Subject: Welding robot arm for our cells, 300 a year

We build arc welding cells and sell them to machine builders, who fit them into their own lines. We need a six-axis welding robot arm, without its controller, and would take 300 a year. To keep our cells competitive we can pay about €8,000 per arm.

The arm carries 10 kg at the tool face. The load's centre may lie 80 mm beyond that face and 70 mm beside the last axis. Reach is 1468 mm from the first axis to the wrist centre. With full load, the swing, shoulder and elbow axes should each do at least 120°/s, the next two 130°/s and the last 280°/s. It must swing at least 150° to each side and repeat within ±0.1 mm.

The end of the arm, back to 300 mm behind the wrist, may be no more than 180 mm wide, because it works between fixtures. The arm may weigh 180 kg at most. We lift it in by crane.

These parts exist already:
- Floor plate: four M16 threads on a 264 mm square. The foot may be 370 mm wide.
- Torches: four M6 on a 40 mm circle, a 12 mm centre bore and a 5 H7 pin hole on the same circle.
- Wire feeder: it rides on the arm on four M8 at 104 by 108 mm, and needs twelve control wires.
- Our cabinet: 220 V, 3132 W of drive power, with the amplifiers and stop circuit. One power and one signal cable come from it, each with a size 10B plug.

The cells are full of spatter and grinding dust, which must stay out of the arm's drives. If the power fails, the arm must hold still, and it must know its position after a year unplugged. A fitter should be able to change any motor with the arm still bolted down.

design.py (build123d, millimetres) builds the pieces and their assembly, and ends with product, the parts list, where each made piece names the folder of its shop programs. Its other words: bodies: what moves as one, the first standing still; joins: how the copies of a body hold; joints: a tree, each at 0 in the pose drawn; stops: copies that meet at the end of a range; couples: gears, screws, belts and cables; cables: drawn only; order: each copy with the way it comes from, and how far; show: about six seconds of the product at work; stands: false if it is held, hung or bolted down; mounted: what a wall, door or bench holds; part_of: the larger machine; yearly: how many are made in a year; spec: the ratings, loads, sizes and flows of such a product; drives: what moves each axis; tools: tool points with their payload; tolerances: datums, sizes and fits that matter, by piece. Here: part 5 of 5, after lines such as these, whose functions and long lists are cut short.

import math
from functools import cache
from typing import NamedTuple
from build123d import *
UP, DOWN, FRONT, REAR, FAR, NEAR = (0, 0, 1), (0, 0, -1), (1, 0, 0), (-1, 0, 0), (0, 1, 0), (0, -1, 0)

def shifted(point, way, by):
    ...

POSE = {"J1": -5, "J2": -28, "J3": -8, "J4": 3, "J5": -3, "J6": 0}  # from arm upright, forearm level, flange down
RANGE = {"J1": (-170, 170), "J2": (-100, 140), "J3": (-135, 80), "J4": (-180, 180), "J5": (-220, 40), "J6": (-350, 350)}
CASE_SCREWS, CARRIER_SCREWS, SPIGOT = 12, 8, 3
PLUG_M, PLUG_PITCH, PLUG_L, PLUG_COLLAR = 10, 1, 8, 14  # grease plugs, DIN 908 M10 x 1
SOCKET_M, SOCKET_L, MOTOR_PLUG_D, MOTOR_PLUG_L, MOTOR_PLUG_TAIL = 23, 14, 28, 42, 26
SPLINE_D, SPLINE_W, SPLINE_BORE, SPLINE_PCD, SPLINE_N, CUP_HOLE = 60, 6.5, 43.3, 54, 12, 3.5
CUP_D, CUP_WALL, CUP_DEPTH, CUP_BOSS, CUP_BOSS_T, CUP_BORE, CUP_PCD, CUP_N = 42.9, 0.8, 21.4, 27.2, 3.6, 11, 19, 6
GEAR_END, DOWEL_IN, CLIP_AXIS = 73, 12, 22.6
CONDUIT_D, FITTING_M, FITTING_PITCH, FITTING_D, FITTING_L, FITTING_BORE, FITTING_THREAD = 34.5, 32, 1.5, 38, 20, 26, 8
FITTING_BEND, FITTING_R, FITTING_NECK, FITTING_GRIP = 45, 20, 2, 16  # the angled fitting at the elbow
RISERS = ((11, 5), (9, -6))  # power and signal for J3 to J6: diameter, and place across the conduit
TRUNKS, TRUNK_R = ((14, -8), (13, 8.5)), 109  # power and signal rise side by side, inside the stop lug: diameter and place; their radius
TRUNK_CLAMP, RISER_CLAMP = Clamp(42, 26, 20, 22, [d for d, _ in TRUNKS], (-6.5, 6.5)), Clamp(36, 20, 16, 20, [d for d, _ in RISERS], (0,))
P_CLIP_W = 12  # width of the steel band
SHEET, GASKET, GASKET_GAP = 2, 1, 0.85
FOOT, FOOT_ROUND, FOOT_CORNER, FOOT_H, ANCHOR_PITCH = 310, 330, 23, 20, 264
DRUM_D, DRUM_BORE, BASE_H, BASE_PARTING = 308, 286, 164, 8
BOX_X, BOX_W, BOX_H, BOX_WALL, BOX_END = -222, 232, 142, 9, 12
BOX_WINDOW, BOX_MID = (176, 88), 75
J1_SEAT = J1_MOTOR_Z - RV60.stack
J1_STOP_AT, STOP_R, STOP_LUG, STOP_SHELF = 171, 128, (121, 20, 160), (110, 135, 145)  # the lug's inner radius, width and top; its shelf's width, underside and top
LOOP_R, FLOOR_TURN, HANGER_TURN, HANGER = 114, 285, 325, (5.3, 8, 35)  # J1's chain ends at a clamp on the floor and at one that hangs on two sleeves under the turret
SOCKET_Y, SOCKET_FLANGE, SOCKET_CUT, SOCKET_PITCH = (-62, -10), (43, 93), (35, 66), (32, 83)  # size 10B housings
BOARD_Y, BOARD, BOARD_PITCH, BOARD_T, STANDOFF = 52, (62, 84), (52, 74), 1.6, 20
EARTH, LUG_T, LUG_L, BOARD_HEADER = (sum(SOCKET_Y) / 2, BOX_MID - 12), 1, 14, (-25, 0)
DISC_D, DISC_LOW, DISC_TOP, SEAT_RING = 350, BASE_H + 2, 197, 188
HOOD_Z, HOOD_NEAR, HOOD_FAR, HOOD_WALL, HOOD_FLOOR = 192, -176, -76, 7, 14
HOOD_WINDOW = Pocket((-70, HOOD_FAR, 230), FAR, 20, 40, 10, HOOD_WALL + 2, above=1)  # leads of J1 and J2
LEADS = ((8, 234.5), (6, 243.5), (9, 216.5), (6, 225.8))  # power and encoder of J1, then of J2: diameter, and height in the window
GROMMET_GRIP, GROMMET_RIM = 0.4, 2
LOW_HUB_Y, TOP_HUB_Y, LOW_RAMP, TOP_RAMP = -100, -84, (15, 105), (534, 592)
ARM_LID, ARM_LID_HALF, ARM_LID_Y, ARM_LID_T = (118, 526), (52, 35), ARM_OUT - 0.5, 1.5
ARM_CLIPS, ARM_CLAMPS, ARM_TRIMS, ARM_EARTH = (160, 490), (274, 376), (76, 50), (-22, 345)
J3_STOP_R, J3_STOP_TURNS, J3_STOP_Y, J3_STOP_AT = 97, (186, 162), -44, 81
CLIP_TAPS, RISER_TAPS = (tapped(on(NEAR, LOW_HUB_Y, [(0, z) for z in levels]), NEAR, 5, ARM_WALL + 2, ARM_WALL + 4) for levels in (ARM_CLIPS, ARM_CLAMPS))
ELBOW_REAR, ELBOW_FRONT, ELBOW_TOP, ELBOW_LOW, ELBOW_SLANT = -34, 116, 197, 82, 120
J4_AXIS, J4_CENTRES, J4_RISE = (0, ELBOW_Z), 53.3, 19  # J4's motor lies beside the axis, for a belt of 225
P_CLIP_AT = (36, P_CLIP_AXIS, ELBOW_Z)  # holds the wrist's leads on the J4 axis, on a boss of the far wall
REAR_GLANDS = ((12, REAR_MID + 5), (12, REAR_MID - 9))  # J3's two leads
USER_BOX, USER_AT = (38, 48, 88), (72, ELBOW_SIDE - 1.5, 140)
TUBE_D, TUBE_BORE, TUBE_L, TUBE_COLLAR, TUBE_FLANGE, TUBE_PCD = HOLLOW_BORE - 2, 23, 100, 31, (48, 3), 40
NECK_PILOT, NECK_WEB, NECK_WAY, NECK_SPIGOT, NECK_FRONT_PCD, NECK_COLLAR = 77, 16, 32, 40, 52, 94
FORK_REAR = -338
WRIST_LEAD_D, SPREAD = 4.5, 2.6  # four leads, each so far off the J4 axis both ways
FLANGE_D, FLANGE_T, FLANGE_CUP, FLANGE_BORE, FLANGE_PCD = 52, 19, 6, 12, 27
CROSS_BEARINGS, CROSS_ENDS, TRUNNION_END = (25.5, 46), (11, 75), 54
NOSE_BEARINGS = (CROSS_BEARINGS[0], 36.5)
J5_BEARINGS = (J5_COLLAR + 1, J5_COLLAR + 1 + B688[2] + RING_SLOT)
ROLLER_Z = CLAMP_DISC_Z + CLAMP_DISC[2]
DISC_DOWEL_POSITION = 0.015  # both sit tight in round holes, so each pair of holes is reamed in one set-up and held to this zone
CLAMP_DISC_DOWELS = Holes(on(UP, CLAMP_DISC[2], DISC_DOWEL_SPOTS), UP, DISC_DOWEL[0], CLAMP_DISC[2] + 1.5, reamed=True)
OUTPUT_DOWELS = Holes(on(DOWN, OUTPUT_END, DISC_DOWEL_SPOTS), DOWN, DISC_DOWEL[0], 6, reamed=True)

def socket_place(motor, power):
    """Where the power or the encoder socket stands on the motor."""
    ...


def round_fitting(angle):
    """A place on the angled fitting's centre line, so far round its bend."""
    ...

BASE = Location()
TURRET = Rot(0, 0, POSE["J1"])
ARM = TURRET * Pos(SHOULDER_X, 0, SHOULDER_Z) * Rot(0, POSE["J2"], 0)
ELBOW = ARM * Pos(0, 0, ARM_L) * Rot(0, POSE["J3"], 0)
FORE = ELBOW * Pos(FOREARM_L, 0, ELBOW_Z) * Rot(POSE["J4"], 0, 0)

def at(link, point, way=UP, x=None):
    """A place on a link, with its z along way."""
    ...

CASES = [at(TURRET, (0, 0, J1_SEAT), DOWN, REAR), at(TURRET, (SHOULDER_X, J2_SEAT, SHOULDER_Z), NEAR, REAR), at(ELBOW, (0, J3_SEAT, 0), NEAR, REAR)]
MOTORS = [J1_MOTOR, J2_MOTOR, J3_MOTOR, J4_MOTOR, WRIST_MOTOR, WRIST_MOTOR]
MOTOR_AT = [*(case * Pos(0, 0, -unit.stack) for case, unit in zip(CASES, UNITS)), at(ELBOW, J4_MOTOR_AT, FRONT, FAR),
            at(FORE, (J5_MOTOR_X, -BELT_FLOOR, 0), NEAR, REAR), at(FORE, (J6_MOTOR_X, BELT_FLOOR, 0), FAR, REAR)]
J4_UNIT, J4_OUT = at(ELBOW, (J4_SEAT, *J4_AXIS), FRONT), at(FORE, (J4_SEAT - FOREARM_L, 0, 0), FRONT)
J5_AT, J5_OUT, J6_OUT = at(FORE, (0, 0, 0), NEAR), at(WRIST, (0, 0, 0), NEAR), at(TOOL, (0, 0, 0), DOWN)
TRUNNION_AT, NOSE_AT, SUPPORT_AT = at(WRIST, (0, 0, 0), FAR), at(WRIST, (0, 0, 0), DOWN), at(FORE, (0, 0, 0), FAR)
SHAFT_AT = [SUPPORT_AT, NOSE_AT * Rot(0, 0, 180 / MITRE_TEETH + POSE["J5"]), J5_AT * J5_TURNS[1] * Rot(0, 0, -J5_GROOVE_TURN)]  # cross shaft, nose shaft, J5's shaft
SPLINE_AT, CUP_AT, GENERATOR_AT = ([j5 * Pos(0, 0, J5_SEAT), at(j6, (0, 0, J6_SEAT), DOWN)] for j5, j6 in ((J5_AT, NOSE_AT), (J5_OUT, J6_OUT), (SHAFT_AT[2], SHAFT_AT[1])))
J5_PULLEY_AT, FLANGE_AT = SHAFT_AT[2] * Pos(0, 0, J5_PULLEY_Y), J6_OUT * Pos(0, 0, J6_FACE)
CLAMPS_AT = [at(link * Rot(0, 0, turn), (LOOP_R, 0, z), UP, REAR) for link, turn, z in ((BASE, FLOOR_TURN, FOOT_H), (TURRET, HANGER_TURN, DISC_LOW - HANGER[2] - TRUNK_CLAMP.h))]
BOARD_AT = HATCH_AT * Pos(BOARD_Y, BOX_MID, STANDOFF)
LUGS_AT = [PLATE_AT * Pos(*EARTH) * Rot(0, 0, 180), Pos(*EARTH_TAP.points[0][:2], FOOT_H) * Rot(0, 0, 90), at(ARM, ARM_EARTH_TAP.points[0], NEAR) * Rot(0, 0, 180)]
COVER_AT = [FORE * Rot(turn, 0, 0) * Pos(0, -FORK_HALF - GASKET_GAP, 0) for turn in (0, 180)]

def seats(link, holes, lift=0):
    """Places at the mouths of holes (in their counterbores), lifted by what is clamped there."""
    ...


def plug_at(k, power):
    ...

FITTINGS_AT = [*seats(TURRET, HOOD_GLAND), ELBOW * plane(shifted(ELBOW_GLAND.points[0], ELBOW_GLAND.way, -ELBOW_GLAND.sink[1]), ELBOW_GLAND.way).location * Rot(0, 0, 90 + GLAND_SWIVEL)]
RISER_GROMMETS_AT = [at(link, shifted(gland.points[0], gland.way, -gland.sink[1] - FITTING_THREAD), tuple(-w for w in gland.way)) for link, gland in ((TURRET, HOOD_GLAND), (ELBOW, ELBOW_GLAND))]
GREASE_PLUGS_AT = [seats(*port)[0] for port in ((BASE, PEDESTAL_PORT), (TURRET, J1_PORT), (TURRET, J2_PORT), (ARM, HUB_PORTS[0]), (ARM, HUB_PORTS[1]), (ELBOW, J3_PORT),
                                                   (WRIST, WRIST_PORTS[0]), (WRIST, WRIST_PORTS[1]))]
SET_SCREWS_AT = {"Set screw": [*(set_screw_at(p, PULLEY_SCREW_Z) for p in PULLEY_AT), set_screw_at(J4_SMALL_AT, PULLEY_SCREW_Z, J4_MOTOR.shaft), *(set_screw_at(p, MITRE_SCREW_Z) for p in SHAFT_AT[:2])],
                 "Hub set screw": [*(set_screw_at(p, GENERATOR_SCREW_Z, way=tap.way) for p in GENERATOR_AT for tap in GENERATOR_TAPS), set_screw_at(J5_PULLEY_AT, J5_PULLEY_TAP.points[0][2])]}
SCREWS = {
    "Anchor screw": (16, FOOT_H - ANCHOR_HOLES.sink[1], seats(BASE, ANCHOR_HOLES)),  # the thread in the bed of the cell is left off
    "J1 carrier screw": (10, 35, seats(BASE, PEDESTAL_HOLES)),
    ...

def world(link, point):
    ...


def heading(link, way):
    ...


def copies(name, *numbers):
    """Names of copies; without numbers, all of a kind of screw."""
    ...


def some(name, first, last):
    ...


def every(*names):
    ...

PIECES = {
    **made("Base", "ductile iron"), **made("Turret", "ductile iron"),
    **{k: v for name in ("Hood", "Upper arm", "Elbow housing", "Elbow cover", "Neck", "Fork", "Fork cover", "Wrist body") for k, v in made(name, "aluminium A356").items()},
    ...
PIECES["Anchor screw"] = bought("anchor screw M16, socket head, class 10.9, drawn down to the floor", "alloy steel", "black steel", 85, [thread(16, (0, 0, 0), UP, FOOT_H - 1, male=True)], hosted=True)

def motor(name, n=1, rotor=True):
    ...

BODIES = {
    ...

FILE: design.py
    "upper arm": [*every("Upper arm", "Arm cover", "J2 reducer carrier", "J3 reducer carrier", "J3 dowel", "J2 carrier screw", "J3 carrier screw", "J3 stop screw", "Arm cover screw", "Clip screw"),
                  *every("Lower edge trim", "Upper edge trim", "Riser screw"), *copies("Riser clamp", 1, 2), "Earth lug-3", "Earth screw-3", *copies("Buffer", 3, 4),
                  "Carrier dowel-2", *copies("Conduit clip", 1, 2), *copies("Grease plug", 4, 5), *copies("Carrier O-ring", 2, 3), *some("J2 washer", 1, CARRIER_SCREWS), *some("J3 washer", 1, CARRIER_SCREWS)],
    "elbow": [*every("Elbow housing", "Elbow gasket", "Elbow cover", "Rear gasket", "Rear plate", "User box", "J4 motor mount", "J4 belt", "J3 reducer case", "J4 reducer housing", "J3 reducer O-ring", "J3 motor O-ring",
                     "J3 case screw", "J3 motor screw", "J4 case screw", "J4 motor screw", "Mount screw", "Elbow cover screw", "Rear plate screw", "User box screw", "Drain screw", "Grommet", "Angled conduit fitting",
                     "Belt guard", "Guard screw", "P-clip band", "P-clip liner", "P-clip screw"), "Riser grommet-2",
              *motor("J3", rotor=False), *motor("J4", rotor=False), *copies("Mount washer", 1, 2), *some("Pad plug", 1, 4), "Grease plug-6", "Power plug-3", "Encoder plug-3"],
    "forearm": [*every("Forearm hub", "Guide tube", "Neck", "Neck grommet", "Fork", "J4 reducer output", "J5 belt", "J6 belt", "Bearing seat", "Support outer ring", "Support shim",
                       "J5 housing", "J5 cap", "J5 O-ring", "J5 circular spline", "Journal inner ring", "Journal balls", "Seat screw",
                       "Hub screw", "Tube screw", "Neck screw", "Fork screw", "Cheek screw", "Wrist motor screw", "Motor plate screw", "Fork cover screw", "Fork plug", "J5 seal"),
                *some("Fork washer", 1, 6), *some("Spline screw", 1, SPLINE_N), *copies("Shaft outer ring", 5, 6), "Snap ring-3",
                *motor("Wrist", 1, False), *motor("Wrist", 2, False), *(c for name in ("Neck dowel", "Fork gasket", "Fork cover", "Motor plate") for c in copies(name, 1, 2))],
    "wrist": [*every("Wrist body", "Trunnion", "Trunnion O-ring", "Cartridge", "J5 flexspline", "Cup ring", "Friction shim", "Journal outer ring", "Wrist seal", "Support inner ring", "Bearing spacer", "Nose spacer",
                     "J6 housing", "J6 bearing cap", "J6 circular spline", "Nose O-ring", "J6 O-ring", "J6 seal", "Roller outer ring", "Trunnion screw", "Cartridge screw", "Cap screw"),
              *some("Shaft outer ring", 1, 4), *copies("Snap ring", 1, 2), *some("Cup screw", 1, CUP_N), *some("Spline screw", SPLINE_N + 1, 2 * SPLINE_N), *copies("Grease plug", 7, 8)],
    "flange": [*every("Tool flange", "Output hub", "Roller inner ring", "Clamp disc", "J6 flexspline", "Flange screw"), *copies("Disc dowel", 1, 2), "Cup ring-2", "Friction shim-2", *some("Cup screw", CUP_N + 1, 2 * CUP_N)],
    "J1 rotor": ["J1 rotor-1", "J1 input gear-1", "Key-1", "Gear screw-1"],
    "J2 rotor": ["J2 rotor-1", "J2 input gear-1", "Key-2", "Gear screw-2"],
    "J3 rotor": ["J3 rotor-1", "J3 input gear-1", "Key-3", "J3 gear screw-1"],
    "J4 rotor": ["J4 rotor-1", "J4 motor pulley-1", "Set screw-4"],
    "J4 input": every("J4 reducer input", "J4 pulley", "J4 pulley screw"),
    "J5 rotor": ["Wrist rotor-1", "Pulley-1", "Set screw-1"],
    "J5 input": [*every("J5 shaft", "J5 wave generator", "J5 pulley", "Pulley ring", "Generator washer"), "Generator screw-1", *copies("Hub set screw", 1, 2, 5), *copies("Shaft inner ring", 5, 6)],
    "J6 rotor": ["Wrist rotor-2", "Pulley-2", "Set screw-2"],
    "J6 cross shaft": ["Bevel shaft-1", "Mitre gear-1", "Gear ring-1", "Pulley-3", *copies("Set screw", 3, 5), *copies("Shaft inner ring", 1, 2)],
    "J6 input": ["Nose shaft-1", "Mitre gear-2", "Set screw-6", "J6 wave generator-1", "Generator washer-2", "Generator screw-2", *copies("Gear ring", 2, 3), *copies("Hub set screw", 3, 4), *copies("Shaft inner ring", 3, 4)],
}


def hinge(name, parent, child, place, way=UP):
    turn = {"range": [end - POSE[name] for end in RANGE[name]]} if name in RANGE else {}
    return {"name": name, "type": "hinge", "on": parent, "moves": child, "at": world(place, (0, 0, 0)), "axis": heading(place, way), **turn}


JOINTS = [
    hinge("J1", "base", "turret", Pos(0, 0, J1_SEAT)), hinge("J2", "turret", "upper arm", CASES[1], DOWN), hinge("J3", "upper arm", "elbow", CASES[2], DOWN),
    hinge("J4", "elbow", "forearm", J4_UNIT), hinge("J5", "forearm", "wrist", SUPPORT_AT), hinge("J6", "wrist", "flange", NOSE_AT * Pos(0, 0, ROLLER_Z), DOWN),
    *(hinge(name, parent, name, place) for name, parent, place in (
        ("J1 rotor", "turret", MOTOR_AT[0]), ("J2 rotor", "turret", MOTOR_AT[1]), ("J3 rotor", "elbow", MOTOR_AT[2]), ("J4 rotor", "elbow", MOTOR_AT[3]), ("J4 input", "elbow", J4_UNIT),
        ("J5 rotor", "forearm", MOTOR_AT[4]), ("J5 input", "forearm", SHAFT_AT[2] * Pos(0, 0, J5_BEARINGS[0])), ("J6 rotor", "forearm", MOTOR_AT[5]),
        ("J6 cross shaft", "wrist", SHAFT_AT[0] * Pos(0, 0, CROSS_BEARINGS[0])), ("J6 input", "wrist", SHAFT_AT[1] * Pos(0, 0, NOSE_BEARINGS[0])))),
]
# Turning J5 also rolls the mitre pair, which turns J6 by an eightieth as much; the controller takes that off, and no couple shows it
COUPLES = [
    *({"follows": f"{axis} rotor", "drive": axis, "ratio": ratio, "between": [f"{axis} input gear-1", f"{axis} reducer carrier-1"], "unit": True} for axis, ratio in (("J1", 81), ("J2", -121), ("J3", 126))),
    {"follows": "J4 input", "drive": "J4", "ratio": -50, "between": ["J4 reducer input-1", "J4 reducer output-1"], "unit": True},
    {"follows": "J4 rotor", "drive": "J4 input", "between": ["J4 motor pulley-1", "J4 pulley-1"], "belt": "J4 belt-1"},
    {"follows": "J5 input", "drive": "J5", "ratio": 120, "between": ["J5 wave generator-1", "J5 flexspline-1"], "unit": True},
    {"follows": "J5 rotor", "drive": "J5 input", "between": ["Pulley-1", "J5 pulley-1"], "belt": "J5 belt-1"},
    {"follows": "J6 input", "drive": "J6", "ratio": 80, "between": ["J6 wave generator-1", "J6 flexspline-1"], "unit": True},
    {"follows": "J6 cross shaft", "drive": "J6 input", "ratio": -1, "between": ["Mitre gear-1", "Mitre gear-2"]},
    {"follows": "J6 rotor", "drive": "J6 cross shaft", "between": ["Pulley-2", "Pulley-3"], "belt": "J6 belt-1"},
]
# Rated torque: the motor's, times the ratio and 0.8 (cycloidal), 0.7 (strain wave) or 0.95 (belt, mitre pair), and no more than the reducer's own.
# The full 10 kg may have its centre 90 beyond the flange and 80 beside J6's axis. J6 then holds 7.9 N m, and J5 holds 23:
# two thirds of the 34 that its motor gives through 160 to 1, and 59% of the 39 that its reducer allows on average. A swing of J1 at full speed asks 44 at most.
DRIVES = [{"joint": axis, "by": [f"{name} stator-{n}", f"{name} rotor-{n}"], "rated": rated, "peak": peak, "speed": speed, "brake": True, **({"with": "J5"} if axis == "J6" else {})}
          for axis, name, n, rated, peak, speed in (("J1", "J1", 1, 345, 1000, 190), ("J2", "J2", 1, 600, 1500, 140), ("J3", "J3", 1, 190, 570, 140),
                                                    ("J4", "J4", 1, 34, 98, 220), ("J5", "Wrist", 1, 24, 54, 150), ("J6", "Wrist", 2, 16, 43, 320))]
STOPS = [{"joint": axis, "at": angle - POSE[axis], "between": list(pair)}
         for axis, angle, *pair in (("J1", -J1_STOP_AT, "Stop pin-1", "Base-1"), ("J1", J1_STOP_AT, "Stop pin-1", "Base-1"), ("J2", -101.7, "Upper arm-1", "Buffer-1"), ("J2", 141.2, "Upper arm-1", "Buffer-2"),
                                    ("J3", -137, "Elbow housing-1", "Buffer-3"), ("J3", J3_STOP_AT, "Elbow housing-1", "Buffer-4"))]
# The dowels are m6 in H7, a light drive fit, and their blind holes and slots keep them in
JOINS = [["Trunk grommet-1", "Hood-1", "press"], ["Lead grommet-1", "Hood-1", "press"], ["Riser grommet-1", "Conduit fitting-1", "press"], ["Riser grommet-2", "Angled conduit fitting-1", "press"],
         ["Neck grommet-1", "Neck-1", "press"], ["Carrier dowel-1", "J1 reducer carrier-1", "press"], ["Carrier dowel-2", "J2 reducer carrier-1", "press"],
         ["J3 dowel-1", "J3 reducer carrier-1", "press"], ["Neck dowel-1", "Neck-1", "press"], ["Neck dowel-2", "Neck-1", "press"],
         ["Disc dowel-1", "Output hub-1", "press"], ["Disc dowel-2", "Output hub-1", "press"],
         ["J5 seal-1", "Bearing seat-1", "press"], ["Wrist seal-1", "Wrist body-1", "press"], ["J6 seal-1", "J6 bearing cap-1", "press"], ["Fork plug-1", "Fork-1", "press"],
         ["Lower edge trim-1", "Arm cover-1", "clamp"], ["Upper edge trim-1", "Arm cover-1", "clamp"],
         *([f"Buffer-{n}", screw, "press"] for n, screw in enumerate(every("J2 stop screw", "J3 stop screw"), 1)),
         ["Support inner ring-1", "Trunnion-1", "press"], ["Journal outer ring-1", "Wrist body-1", "press"],
         *([f"Shaft inner ring-{2 * k + n}", shaft, "press"] for k, shaft in enumerate(every("Bevel shaft", "Nose shaft", "J5 shaft")) for n in (1, 2))]


# ---------------------------------------------------------------- order of assembly
def put(names, link=None, way=UP, travel=40):
    """A step: the copies come from way, as seen on that link or unit."""
    names = [names] if isinstance(names, str) else names
    return {"put": names, **({"from": heading(link, way), "travel": travel} if link is not None else {})}


def fasten(name, first=1, last=0):
    """Screws that stand side by side go in along their own axis."""
    _, length, places = SCREWS[name]
    return put(some(name, first, last or len(places)), places[first - 1], UP, length + 5)


def fasten_from_side(name):
    """Screws under an overhang come in from the side, one by one, and then go down their holes."""
    _, length, places = SCREWS[name]
    middle = sum((place.position for place in places), Vector()) / len(places)
    moves = lambda place: (Vector(heading(place, UP)) * (length + 2), (place.position - middle).normalized() * 120)
    return [{"put": [copy], "path": [[round(v, 3) for v in move] for move in moves(place)]} for copy, place in zip(copies(name), places)]


def group(name, *steps):
    return {"group": name, "steps": list(steps)}


def fit_set_screw(n, name="Set screw", travel=8):
    return put(f"{name}-{n}", SET_SCREWS_AT[name][n - 1], UP, travel)


def fit_plug(n):
    return put(f"Grease plug-{n}", GREASE_PLUGS_AT[n - 1], UP, PLUG_L + 4)


def fit_cycloid(k, dowel, o_ring, screws_step):
    axis, place = f"J{k + 1}", CASES[k]
    return [group(f"{axis} reducer", put(every(f"{axis} reducer case", f"{axis} reducer carrier")), put(dowel, place, UP, 20), put(o_ring, place, DOWN, 25),
                  put(f"Carrier O-ring-{k + 1}", place, UP, 10)),
            put(f"@{axis} reducer", place, UP, 60), screws_step]


def fit_motor(k, gear_screw, o_ring, screws_step):
    axis, place = f"J{k + 1}", MOTOR_AT[k]
    return [group(f"{axis} motor", put(motor(axis)), put(o_ring, place, UP, 60), put(f"Key-{k + 1}", place, FRONT, 10), put(f"{axis} input gear-1", place, UP, 60), gear_screw),
            put(f"@{axis} motor", place, DOWN, 110), screws_step, put(copies("Power plug", k + 1) + copies("Encoder plug", k + 1), place, FRONT, 15)]

def fit_fitting(n, name):
    return [group(name, put(f"{name}-1"), put(f"Riser grommet-{n}", RISER_GROMMETS_AT[n - 1], UP, FITTING_THREAD + 4)), put(f"@{name}", FITTINGS_AT[n - 1], UP, 15)]


def shaft_bearing(k):
    return copies("Shaft inner ring", k) + copies("Shaft outer ring", k)


def build_quill(n, housing, shaft, spacer, *more):
    """A bevel shaft with its bearings, in its housing."""
    place = SHAFT_AT[n - 1]
    return group(housing, put(f"{shaft}-1"), put(shaft_bearing(2 * n - 1), place, DOWN, 25), put(f"{spacer}-1", place, UP, 50), put(shaft_bearing(2 * n), place, UP, 35),
                 put(f"{housing}-1", place, DOWN, 60), put(f"Snap ring-{n}", place, UP, 30),
                 put(f"Gear ring-{n}", place, DOWN, 20), put(f"Mitre gear-{n}", place, DOWN, 20), fit_set_screw(4 + n), *more)


def fit_generator(n):
    place = GENERATOR_AT[n - 1]
    return [put(f"J{4 + n} wave generator-1", place, DOWN, 15), put(f"Generator washer-{n}", place, DOWN, 5), fasten("Generator screw", n, n), *(fit_set_screw(k, "Hub set screw") for k in (2 * n - 1, 2 * n))]


def fit_cup(n):
    """The cup on its output, and the circular spline over it."""
    place, axis = SPLINE_AT[n - 1], f"J{4 + n}"
    return [put(f"Friction shim-{n}", place, UP, 50), put(f"{axis} flexspline-1", place, UP, 50), put(f"Cup ring-{n}", place, UP, 50), fasten("Cup screw", CUP_N * (n - 1) + 1, CUP_N * n),
            put(f"{axis} circular spline-1", place, UP, 20), fasten("Spline screw", SPLINE_N * (n - 1) + 1, SPLINE_N * n)]


def fit_wrist_motor(n):
    """Motor, pulley and belt on one side of the fork."""
    place, axis = MOTOR_AT[3 + n], f"J{4 + n}"
    return [group(f"{axis} motor", put(motor("Wrist", n)), put(f"Motor plate-{n}", place, UP, 30), fasten("Wrist motor screw", 2 * n - 1, 2 * n), put(f"Pulley-{n}", place, UP, 25), fit_set_screw(n)),
            put(f"@{axis} motor", place, UP, 110), {"put": [f"{axis} belt-1"], "in_place": "wound"}, fasten("Motor plate screw", 3 * n - 2, 3 * n)]


def close_fork(n):
    return [put(f"Fork gasket-{n}", COVER_AT[n - 1], NEAR, 30), put(f"Fork cover-{n}", COVER_AT[n - 1], NEAR, 30), fasten("Fork cover screw", 8 * n - 7, 8 * n)]


# The belts are endless: each is laid over its pulleys with the motor slid in, and tightened by sliding it back
ORDER = [
    put("Turret-1"), put("Hood-1", TURRET, NEAR, 120), fasten("Hood screw"), fit_plug(2), fit_plug(3), put(some("Eye bolt", 1, 3), TURRET, UP, 30),
    put("Stop pin-1", TURRET, DOWN, 70), put("Stop screw-1", TURRET, FAR, 40), fasten("J2 stop screw"), put(copies("Buffer", 1, 2), TURRET, NEAR, 20),
    *fit_fitting(1, "Conduit fitting"), put("Lead grommet-1", TURRET, FAR, 15),
    {"put": ["Trunk grommet-1"], "path": [[0, 0, HOOD_FLOOR + 4], [round(100 * v, 3) for v in heading(TURRET, NEAR)]]},
    *fit_cycloid(0, "Carrier dowel-1", "Reducer O-ring-1", fasten("Case screw", 1, CASE_SCREWS)),
    *fit_motor(0, fasten("Gear screw", 1, 1), "Motor O-ring-1", fasten("Motor screw", 1, 4)),
    # The trunks are laid in their chain, clamped under the turret and in the base, and led up into the hood before the base goes on. Two guide studs in the carrier lead it onto dowel and pilot.
    put(copies("Hanger sleeve", 1, 2), TURRET, DOWN, 40), put("Trunk clamp-2", TURRET, DOWN, 30), fasten("Hanger screw"),
    group("base", put("Base-1"), put("Trunk clamp-1", BASE, UP, BASE_H), fasten("Clamp screw"), put("Earth lug-2", BASE, UP, BASE_H), fasten("Earth screw", 2, 2)),
    put("@base", BASE, DOWN, 70), fasten("J1 carrier screw"), fit_plug(1), put("Disc gasket-1", TURRET, UP, 10), put("Disc cover-1", TURRET, UP, 10), fasten("Disc cover screw"),
    *fit_cycloid(1, "Carrier dowel-2", "Reducer O-ring-2", fasten("Case screw", CASE_SCREWS + 1)),
    *fit_motor(1, fasten("Gear screw", 2), "Motor O-ring-2", fasten("Motor screw", 5)),
    put("Upper arm-1", ARM, NEAR, 60), put(some("J2 washer", 1, CARRIER_SCREWS), ARM, NEAR, 60), fasten("J2 carrier screw"), fit_plug(4),
    put(copies("Conduit clip", 1, 2), ARM, NEAR, 50), fasten("Clip screw"), put(copies("Riser clamp", 1, 2), ARM, NEAR, 50), fasten("Riser screw"), put("Earth lug-3", ARM, NEAR, 50), fasten("Earth screw", 3),
    fasten("J3 stop screw"), put(copies("Buffer", 3, 4), ARM, FAR, 20),
    group("elbow", put("Elbow housing-1"), fit_plug(6), put(some("Pad plug", 1, 4), ELBOW, UP, 12), fasten("Drain screw"),
          *fit_cycloid(2, "J3 dowel-1", "J3 reducer O-ring-1", fasten("J3 case screw")),
          *fit_motor(2, fasten("J3 gear screw"), "J3 motor O-ring-1", fasten("J3 motor screw")),
          group("J4 reducer", put(every("J4 reducer housing", "J4 reducer output", "J4 reducer input")), put("J4 pulley-1", ELBOW, REAR, 10), fasten("J4 pulley screw")),
          put("@J4 reducer", ELBOW, FRONT, 80), fasten("J4 case screw"), put(every("P-clip band", "P-clip liner"), ELBOW, NEAR, 150), fasten("P-clip screw"),
          # J4's belt hangs on the reducer's pulley before the guard shuts it in; the motor's pulley is put through its loop.
          {"put": ["J4 belt-1"], "in_place": "wound"},
          group("J4 mount", put("J4 motor mount-1"), put("Belt guard-1", ELBOW, FRONT, 30), fasten("Guard screw")), put("@J4 mount", ELBOW, NEAR, 180),
          put(copies("Mount washer", 1, 2), ELBOW, FRONT, 10), fasten("Mount screw"),
          group("J4 motor", put(motor("J4")), put("J4 motor pulley-1", ELBOW, FRONT, 30), fit_set_screw(4)), put("@J4 motor", ELBOW, REAR, 150), fasten("J4 motor screw"),
          put("User box-1", ELBOW, FAR, 20), fasten("User box screw")),
    put("@elbow", ARM, FAR, 60), put(some("J3 washer", 1, CARRIER_SCREWS), ARM, NEAR, 70), fasten("J3 carrier screw"), fit_plug(5), *fit_fitting(2, "Angled conduit fitting"),
    put("Forearm hub-1", FORE, FRONT, 20), fasten("Hub screw"), put("Guide tube-1", FORE, FRONT, TUBE_L + 10), fasten("Tube screw"),
    group("neck", put("Neck-1"), put("Neck dowel-1", FORE, REAR, 10), put("Neck dowel-2", FORE, FRONT, 10)), put("@neck", FORE, FRONT, 20), fasten("Neck screw"),
    # The wrist's four leads, which lie in the P-clip, are pushed through guide tube and neck, one slim plug after the other, and the grommet closes round them. They are changed through the fork's windows.
    put("Neck grommet-1", FORE, FRONT, NECK_WEB + 5), put("Fork-1", FORE, FRONT, 20), put(some("Fork washer", 1, 6), FORE, FRONT, 20), fasten("Fork screw"), put("Fork plug-1", FORE, FRONT, 12),
    group("wrist body", put("Wrist body-1"), fit_plug(7), fit_plug(8), put(every("Journal inner ring", "Journal balls", "Journal outer ring"), J5_AT, UP, 20), put("Wrist seal-1", J5_AT, UP, 10)),
    put("@wrist body", FORE, FRONT, 100), put("J5 housing-1", J5_AT, UP, 40), *fit_cup(1),
    group("J5 input", put("J5 shaft-1"), *fit_generator(1), put(shaft_bearing(5), J5_AT, UP, 25), put("J5 cap-1", J5_AT, UP, 30), put("Snap ring-3", J5_AT, UP, 20), put(shaft_bearing(6), J5_AT, UP, 15),
          put("Pulley ring-1", J5_AT, UP, 10), put("J5 pulley-1", J5_AT, UP, 15), fit_set_screw(5, "Hub set screw", 20)),
    put("J5 O-ring-1", J5_AT, UP, 10), put("@J5 input", J5_AT, UP, 25), fasten("Cheek screw"),
    build_quill(1, "Trunnion", "Bevel shaft", "Bearing spacer", put("Trunnion O-ring-1", TRUNNION_AT, DOWN, 30)), put("@Trunnion", FORE, FAR, 55), fasten("Trunnion screw"),
    group("J5 support", put("Bearing seat-1"), put("Support shim-1", FORE, NEAR, 15), put(every("Support inner ring", "Support outer ring"), FORE, NEAR, 15), put("J5 seal-1", FORE, NEAR, 10)),
    put("@J5 support", FORE, FAR, 40), fasten("Seat screw"), put("Pulley-3", FORE, FAR, 25), fit_set_screw(3),
    build_quill(2, "Cartridge", "Nose shaft", "Nose spacer", put("Gear ring-3", NOSE_AT, UP, 20), *fit_generator(2)), put("@Cartridge", NOSE_AT, UP, 50), fasten("Cartridge screw"),
    group("J6 output", put("Output hub-1"), *(put(dowel, NOSE_AT, DOWN, 10) for dowel in copies("Disc dowel", 1, 2)), put(every("Roller inner ring", "Roller outer ring"), NOSE_AT, DOWN, 15),
          group("J6 cap", put("J6 bearing cap-1"), put("J6 seal-1", NOSE_AT, UP, 8)), put("@J6 cap", NOSE_AT, UP, 40), put("J6 O-ring-1", NOSE_AT, DOWN, 5),
          put("Clamp disc-1", NOSE_AT, DOWN, 20), put("J6 housing-1", NOSE_AT, DOWN, 20), *fit_cup(2), put("Nose O-ring-1", NOSE_AT, DOWN, 10)),
    put("@J6 output", NOSE_AT, UP, 25), fasten("Cap screw"), put("Tool flange-1", NOSE_AT, UP, 10), fasten("Flange screw"), *fit_wrist_motor(1), *fit_wrist_motor(2),
    # The rest of the harness is pulled in now; then the covers close. The rear plate goes on over J3's plugs.
    *close_fork(1), *close_fork(2),
    put("Rear gasket-1", ELBOW, REAR, 20), put("Rear plate-1", ELBOW, REAR, 20), fasten("Rear plate screw"), put("Grommet-1", ELBOW, REAR, 10),
    put("Elbow gasket-1", ELBOW, NEAR, 20), put("Elbow cover-1", ELBOW, NEAR, 20), fasten("Elbow cover screw"),
    group("arm cover", put("Arm cover-1"), put("Lower edge trim-1", ARM, DOWN, 6), put("Upper edge trim-1", ARM, UP, 6)), put("@arm cover", ARM, NEAR, 20), fasten("Arm cover screw"),
    put("Hood gasket-1", TURRET, NEAR, 20), put("Hood cover-1", TURRET, NEAR, 20), fasten("Hood cover screw"),
    group("connector plate", put("Connector plate-1"), put(every("Power socket", "Signal socket"), BASE, REAR, 20), fasten("Socket screw"), put("Earth lug-1", BASE, FRONT, 15), fasten("Earth screw", 1, 1)),
    put("Plate gasket-1", BASE, REAR, 20), put("@connector plate", BASE, REAR, 50), fasten("Plate screw"),
    group("hatch", put("Battery hatch-1"), put(some("Standoff", 1, 4), BASE, FRONT, 10), fasten("Board screw", 5), put("Battery board-1", BASE, FRONT, 10), fasten("Board screw", 1, 4)),
    put("Hatch gasket-1", BASE, REAR, 30), put("@hatch", BASE, REAR, 55), fasten("Hatch screw"), *fasten_from_side("Anchor screw"),
]


# Supply: the cabinet (220 V, 3132 W; six amplifiers, stop buttons and contactors) is left out; its two cables plug into the base.
#   Power socket: amplifier 1 to 6, 220 V, peaks of 17, 26, 11, 5, 3 and 3 A on 1, 1.5, 0.75, 0.5, 0.3 and 0.3 mm2 (a phase of J2 has three pins, of J1 and J3 two);
#     24 V 3 A from the brake relays to the six brakes; earth to the lugs on the plate, the base and the upper arm, and through each motor to its link.
#     It runs in the power trunk and each motor's power lead. The covers are earthed through their screws and masked seats.
#   Signal socket: 5 V 1 A and one serial pair from each amplifier to its encoder; twelve user wires, 24 V 2 A, to the user box. It runs in the signal trunk and each encoder's lead.
#   Battery board: 3.6 V, 0.61 mA, through a fuse, and a diode and resistor each, to the six encoders, by the battery lead and the signal trunk.
#     Its C cell of 8.5 Ah lasts 19 months without mains, and two years in a one-shift cell.
#   The stop buttons open the contactors, which cuts all six amplifiers and the brakes' 24 V, so that the brakes close.
#   Each amplifier limits its motor's current and trips on overload; the cabinet's breaker guards the supply.
# The harness is one loom without joints, taped where leads branch off. Trunks and risers are loose bundles of finely stranded cores, none over 3 across.
# Each length that flexes is gripped at both ends: by the trunk clamps at J1, by a fitting's grommet and a riser clamp at J2 and J3, by the P-clip and the neck's grommet at J4.
LINKS = {"base": BASE, "turret": TURRET, "upper arm": ARM, "elbow": ELBOW, "forearm": FORE}
# Between their clamps the trunks lie in a self-supporting circular energy chain with two chambers, which is drawn as two round lanes
# Its roll travels half as far as J1; at the stops 48 degrees of its lower run or 8 of its upper one are left.
CHAIN_D, CHAIN_SPARE, ROLL_R = 19, 8, (DISC_LOW - HANGER[2] - TRUNK_CLAMP.h - FOOT_H) / 2
ROLL_TURN, FLOOR_Z = HANGER_TURN + CHAIN_SPARE + (J1_STOP_AT + POSE["J1"]) / 2, FOOT_H + TRUNK_CLAMP.h / 2
# The conduit is a very flexible spiral hose of polyurethane. Each of its two loops ends in a clip that grips it, so nothing slides.
# From fitting to clip the lower is 325 long and bends no tighter than R 43; the upper is 210, with R 38 as far as J3 -100 and R 27 at -135, which is 9 diameters of the thickest core.
CONDUIT_Y, CONDUIT_TAIL = LOW_HUB_Y - CLIP_AXIS, 15
LOW_BOW, TOP_BOW = ((205, -127, 450), (-0.08, 0, 1)), ((-8, -160, 0), (0.2, -0.1, 1))


def via(body, *points):
    return [(body, (LINKS[body] * Pos(point)).position) for point in points]


def off(body, place, length, way=UP):
    """A terminal, and the corner that the lead runs straight to."""
    return [(body, place.position), (body, (place * Pos(Vector(way) * length)).position)]


def bent(d, path):
    """Points and headings along corner points, with the widest bends that the legs allow."""
    legs = [b - a for (_, a), (_, b) in zip(path, path[1:])]
    turns = [0, *(math.tan(math.radians(a.get_angle(b)) / 2) for a, b in zip(legs, legs[1:])), 0]
    room = [leg.length / max(a + b, 1e-6) for leg, a, b in zip(legs, turns, turns[1:])]
    through = [(*path[0], legs[0])]
    for (body, corner), before, after, turn, *radii in zip(path[1:], legs, legs[1:], turns[1:], room, room[1:]):
        reach = turn * min(*radii, 9 * d)
        through += [(body, corner - before.normalized() * reach, before), (body, corner + after.normalized() * reach, after)]
    return [*through, (*path[-1], legs[-1])]


def cable(d, through, finish="black rubber"):
    kept = [b for a, b in zip([None, *through], through) if a is None or (b[1] - a[1]).length > 1]
    return {"d": d, "finish": finish, "through": [[body, [round(v, 2) for v in point], [round(v, 4) for v in way.normalized()]] for body, point, way in kept]}


def lead(d, path, finish="black rubber"):
    return cable(d, bent(d, path), finish)


def along(stations, aside=0):
    """Points and headings at the stations, so far toward the far side."""
    far, ways = Vector(heading(TURRET, FAR)), [Vector(heading(place, UP)) for _, place in stations]
    return [(body, place.position + (far - way * far.dot(way)).normalized() * aside, way) for (body, place), way in zip(stations, ways)]


def clamped(body, place, size, k, way=FAR):
    """Where a cable enters and leaves its side of a twin clamp."""
    return along([(body, at(place, shifted((size.pitch * (k - 0.5), 0, size.h / 2), way, end * size.length / 2), way)) for end in (-1, 1)])


def round_j1(body, k, angle, rolled=0):
    """A trunk's place in its lane: on the floor, heading anticlockwise, or so far up and over in the roll that starts at this angle."""
    r, t = LOOP_R - TRUNK_CLAMP.pitch * (k - 0.5), math.radians(rolled)
    place = Rot(0, 0, angle + math.degrees(ROLL_R * math.sin(t) / r)) * Pos(r, 0, FLOOR_Z + ROLL_R * (1 - math.cos(t))) * Rot(rolled, 0, 0)
    return body, place.position, Vector(heading(place, FAR))


def chain(k):
    """From the floor's clamp through the roll to the hanging one."""
    floor = [round_j1("base", k, FLOOR_TURN + (ROLL_TURN - FLOOR_TURN) * n / 4) for n in (1, 2, 3)]
    roll = [round_j1("base" if rolled < 90 else "turret", k, ROLL_TURN, rolled) for rolled in range(0, 181, 45)]
    back = [round_j1("turret", k, ROLL_TURN + (HANGER_TURN + POSE["J1"] - ROLL_TURN) * n / 3, 180) for n in (1, 2)]
    return [*clamped("base", CLAMPS_AT[0], TRUNK_CLAMP, k, NEAR), *floor, *roll, *back, *clamped("turret", CLAMPS_AT[1], TRUNK_CLAMP, k)]


def splice(k):
    """Where a trunk ends in the hood and its leads branch off."""
    return (TRUNKS[k][1], -TRUNK_R, HOOD_Z + HOOD_FLOOR + GROMMET_RIM)


def trunk(k):
    """From its socket through the chain and up into the hood; the power trunk passes under the signal trunk before it rises."""
    d, run, (straight, dip) = TRUNKS[k][0], chain(k), ((42, 10), (18, 0))[k]
    body, end, way = run[-1]
    rise = bent(d, [(body, end), (body, end + way * straight)] + via(body, *((*splice(k)[:2], z) for z in (end.Z - dip, DISC_LOW + 4)), splice(k)))
    return cable(d, [*(("base", Vector(BOX_X + x, SOCKET_Y[k], BOX_MID), Vector(FRONT)) for x in (10, 25)), round_j1("base", k, FLOOR_TURN - 40), *run, *rise])


def motor_end(k, power, length):
    """The last leg of a lead, into a motor's plug."""
    body = ("turret", "turret", "elbow", "elbow", "forearm", "forearm")[k]
    if k < 3:
        return off(body, plug_at(k, power) * Pos(0, MOTOR_PLUG_TAIL, MOTOR_PLUG_L), length, FAR)[::-1]
    return off(body, MOTOR_AT[k] * Pos(shifted(socket_place(MOTORS[k], power), FRONT, 7)), length, FRONT)[::-1]


def hood_lead(k, power, length, *between):
    """From a splice, through the hood's window, to J1 or J2."""
    (x, y, floor), (d, z) = splice(not power), LEADS[2 * k + (not power)]
    return lead(d, via("turret", (x, y, floor), (x, y, floor + 50), (-40, -150, floor + 50),
                       *((HOOD_WINDOW.at[0], v, z) for v in (-140, HOOD_FAR - HOOD_WALL, HOOD_FAR + GROMMET_RIM, HOOD_FAR + 33)), *between) + motor_end(k, power, length))


def lower_loop():
    """From the hood's fitting, past J2, into the lower clip."""
    return [*(("turret", FITTINGS_AT[0] * Pos(0, 0, z)) for z in (5, FITTING_L)), ("turret", at(TURRET, *LOW_BOW)),
            *(("upper arm", ARM * Pos(0, CONDUIT_Y, z)) for z in (ARM_LID[0], ARM_CLIPS[0] + CONDUIT_TAIL))]


def upper_loop():
    """From the upper clip, past J3, into the elbow's fitting."""
    return [*(("upper arm", ARM * Pos(0, CONDUIT_Y, z)) for z in (ARM_CLIPS[1] - CONDUIT_TAIL, ARM_LID[1])), ("elbow", at(ELBOW, *TOP_BOW)),
            *(("elbow", at(FITTINGS_AT[1] * round_fitting(FITTING_BEND), (0, 0, z), DOWN)) for z in (FITTING_GRIP, 3))]


def along_arm(k):
    """From the grommet of one fitting, through both loops and the riser clamps between them, to that of the other."""
    first, last = ([(body, at(place, (0, 0, GROMMET_RIM), way))] for body, place, way in zip(("turret", "elbow"), RISER_GROMMETS_AT, (DOWN, UP)))
    trough = [station for place in seats(ARM, RISER_TAPS) for station in clamped("upper arm", place, RISER_CLAMP, k)]
    return along(first + lower_loop(), RISERS[k][1]) + trough + along(upper_loop()[:-1] + last, RISERS[k][1])


def riser(k):
    """From a splice through the conduit to the elbow, where its leads branch off."""
    (x, y, z), d, run = splice(k), RISERS[k][0], along_arm(k)
    body, mouth, way = run[0]
    return cable(d, bent(d, via("turret", (x, y, z), (x, y, z + 45)) + [(body, mouth - way * 40), (body, mouth)]) + run)


def elbow_lead(d, power, shift, corners_on, end):
    """From a riser's end, under the J4 motor, and on through the elbow's chamber."""
    body, start, way = along_arm(not power)[-1]
    return lead(d, [(body, start), (body, start + way * 22)] + via("elbow", *(Vector(p) + Vector(shift) for p in ((54, -58, 112), *corners_on))) + end)


def wrist_lead(k, power, *between):
    """It lies close to the other three in the P-clip, and twists between there and the neck's grommet."""
    y, z = (1 if k == 4 else -1), (1 if power else -1)
    held = [Vector(P_CLIP_AT[0] + x, *J4_AXIS) + Vector(0, y, z) * WRIST_LEAD_D / 2 for x in (-34, P_CLIP_W)]
    return elbow_lead(WRIST_LEAD_D, power, (-3 * y, 0, 2.5 * z), [(16, -8, 104)], via("elbow", *held) + via("forearm", *((x, y * SPREAD, z * SPREAD) for x in (FORK_REAR - 30, FORK_REAR + 22)), *between) + motor_end(k, power, 17))


def earth_wire(k, body, *corners_on):
    return lead(3, via(body, *corners_on) + off(body, LUGS_AT[k] * Pos(0, LUG_L, 2), 12, FAR)[::-1], "green rubber")


CABLES = [
    trunk(0), trunk(1), riser(0), riser(1), *(cable(CONDUIT_D, along(loop), "black plastic") for loop in (lower_loop(), upper_loop())),
    *(cable(CHAIN_D, chain(k)[1:-1], "black plastic") for k in (0, 1)),
    earth_wire(0, "base", *((BOX_X + x, SOCKET_Y[0], BOX_MID - 24) for x in (10, 26)), (BOX_X + 26, EARTH[0] - 6, BOX_MID - 42)),
    earth_wire(1, "base", *((BOX_X + x, SOCKET_Y[0], BOX_MID - 24) for x in (10, 40))),
    earth_wire(2, "upper arm", *((0, CONDUIT_Y + RISERS[0][1], ARM_CLIPS[0] + z) for z in (CONDUIT_TAIL, 30)), (ARM_EARTH[0], LOW_HUB_Y - 3, ARM_CLAMPS[0] - 40)),
    lead(5, off("base", BOARD_AT * Pos(*BOARD_HEADER, BOARD_T), 34) + via("base", (BOX_X + 60, 80, BOX_MID + 10), (BOX_X + 60, 70, BOX_MID + 46), (BOX_X + 50, SOCKET_Y[1], BOX_MID + 26), (BOX_X + 10, SOCKET_Y[1], BOX_MID + 26))),
    hood_lead(0, True, 27), hood_lead(0, False, 24),
    hood_lead(1, True, 110, (-84, 0, 216), (-84, 96, 216), (40, 94, 240)), hood_lead(1, False, 100, (-92, 0, 226), (-92, 106, 226), (48, 104, 252)),
    *(elbow_lead(6, s > 0, (4 * s + 4, 0, -8), [(18, 14, 102)], via("elbow", *((x, y, z) for x in (-4 * s - 10, ELBOW_REAR - 2 * SHEET, ELBOW_REAR - 34))) + motor_end(2, s > 0, 40)) for s, (y, z) in zip((-1, 1), REAR_GLANDS)),
    *(elbow_lead(5, power, (0, 0, 0), [(x, 28, 104)], motor_end(3, power, 42)) for power, x in ((True, 16), (False, 2))),
    elbow_lead(6, False, (10, 0, 2), [(58, 16, 102)], via("elbow", (USER_AT[0], 20, USER_AT[2]), shifted(USER_AT, FAR, USER_BOX[2] - 3))),
    wrist_lead(4, True, (-276, 12, 33), (-208, 15, 33)), wrist_lead(4, False, (-276, 22, -33), (-206, 34, -33)), wrist_lead(5, True), wrist_lead(5, False),
]
SHOW = [{"move": {"J1": -70, "J2": 45, "J3": 15, "J5": -25}, "seconds": 1.4},
        {"move": {"J1": -25, "J2": 60, "J3": -10, "J4": 35, "J5": -50, "J6": 170}, "seconds": 1.4, "steady": True},
        {"move": {"J1": 30, "J2": 48, "J3": 12, "J4": -40, "J5": -20, "J6": -190}, "seconds": 1.6, "steady": True},
        {"move": {"J1": 105, "J2": 15, "J3": -20, "J4": 90, "J5": -130, "J6": 0}, "seconds": 1.1},
        {"move": dict.fromkeys(POSE, 0), "seconds": 1.1}]

TOLERANCES = {name: {"features": [{"at": [round(v, 3) for v in shifted(point, holes.way, -1)], "size": "H7", "position": DISC_DOWEL_POSITION} for point in holes.points]}
              for name, holes in (("Clamp disc", CLAMP_DISC_DOWELS), ("Output hub", OUTPUT_DOWELS))}

product = {
    "name": "Six-axis arc welding arm, 10 kg, 1468 mm",
    "yearly": 300,
    "pieces": PIECES, "bodies": BODIES, "joints": JOINTS, "stops": STOPS, "couples": COUPLES, "drives": DRIVES, "joins": JOINS, "order": ORDER, "cables": CABLES,
    "tools": [{"on": "Tool flange-1", "at": world(FLANGE_AT, (0, 0, FLANGE_T)), "payload_kg": 10}],
    "stands": False, "part_of": "welding cell", "mounted": ["Base-1"],
    "show": SHOW, "tolerances": TOLERANCES,
    "spec": {"grams": 161000, "volts": 220, "watts": 3132, "mates": [["Base-1", "holes 264"], ["Tool flange-1", "PCD 40"]]},
}
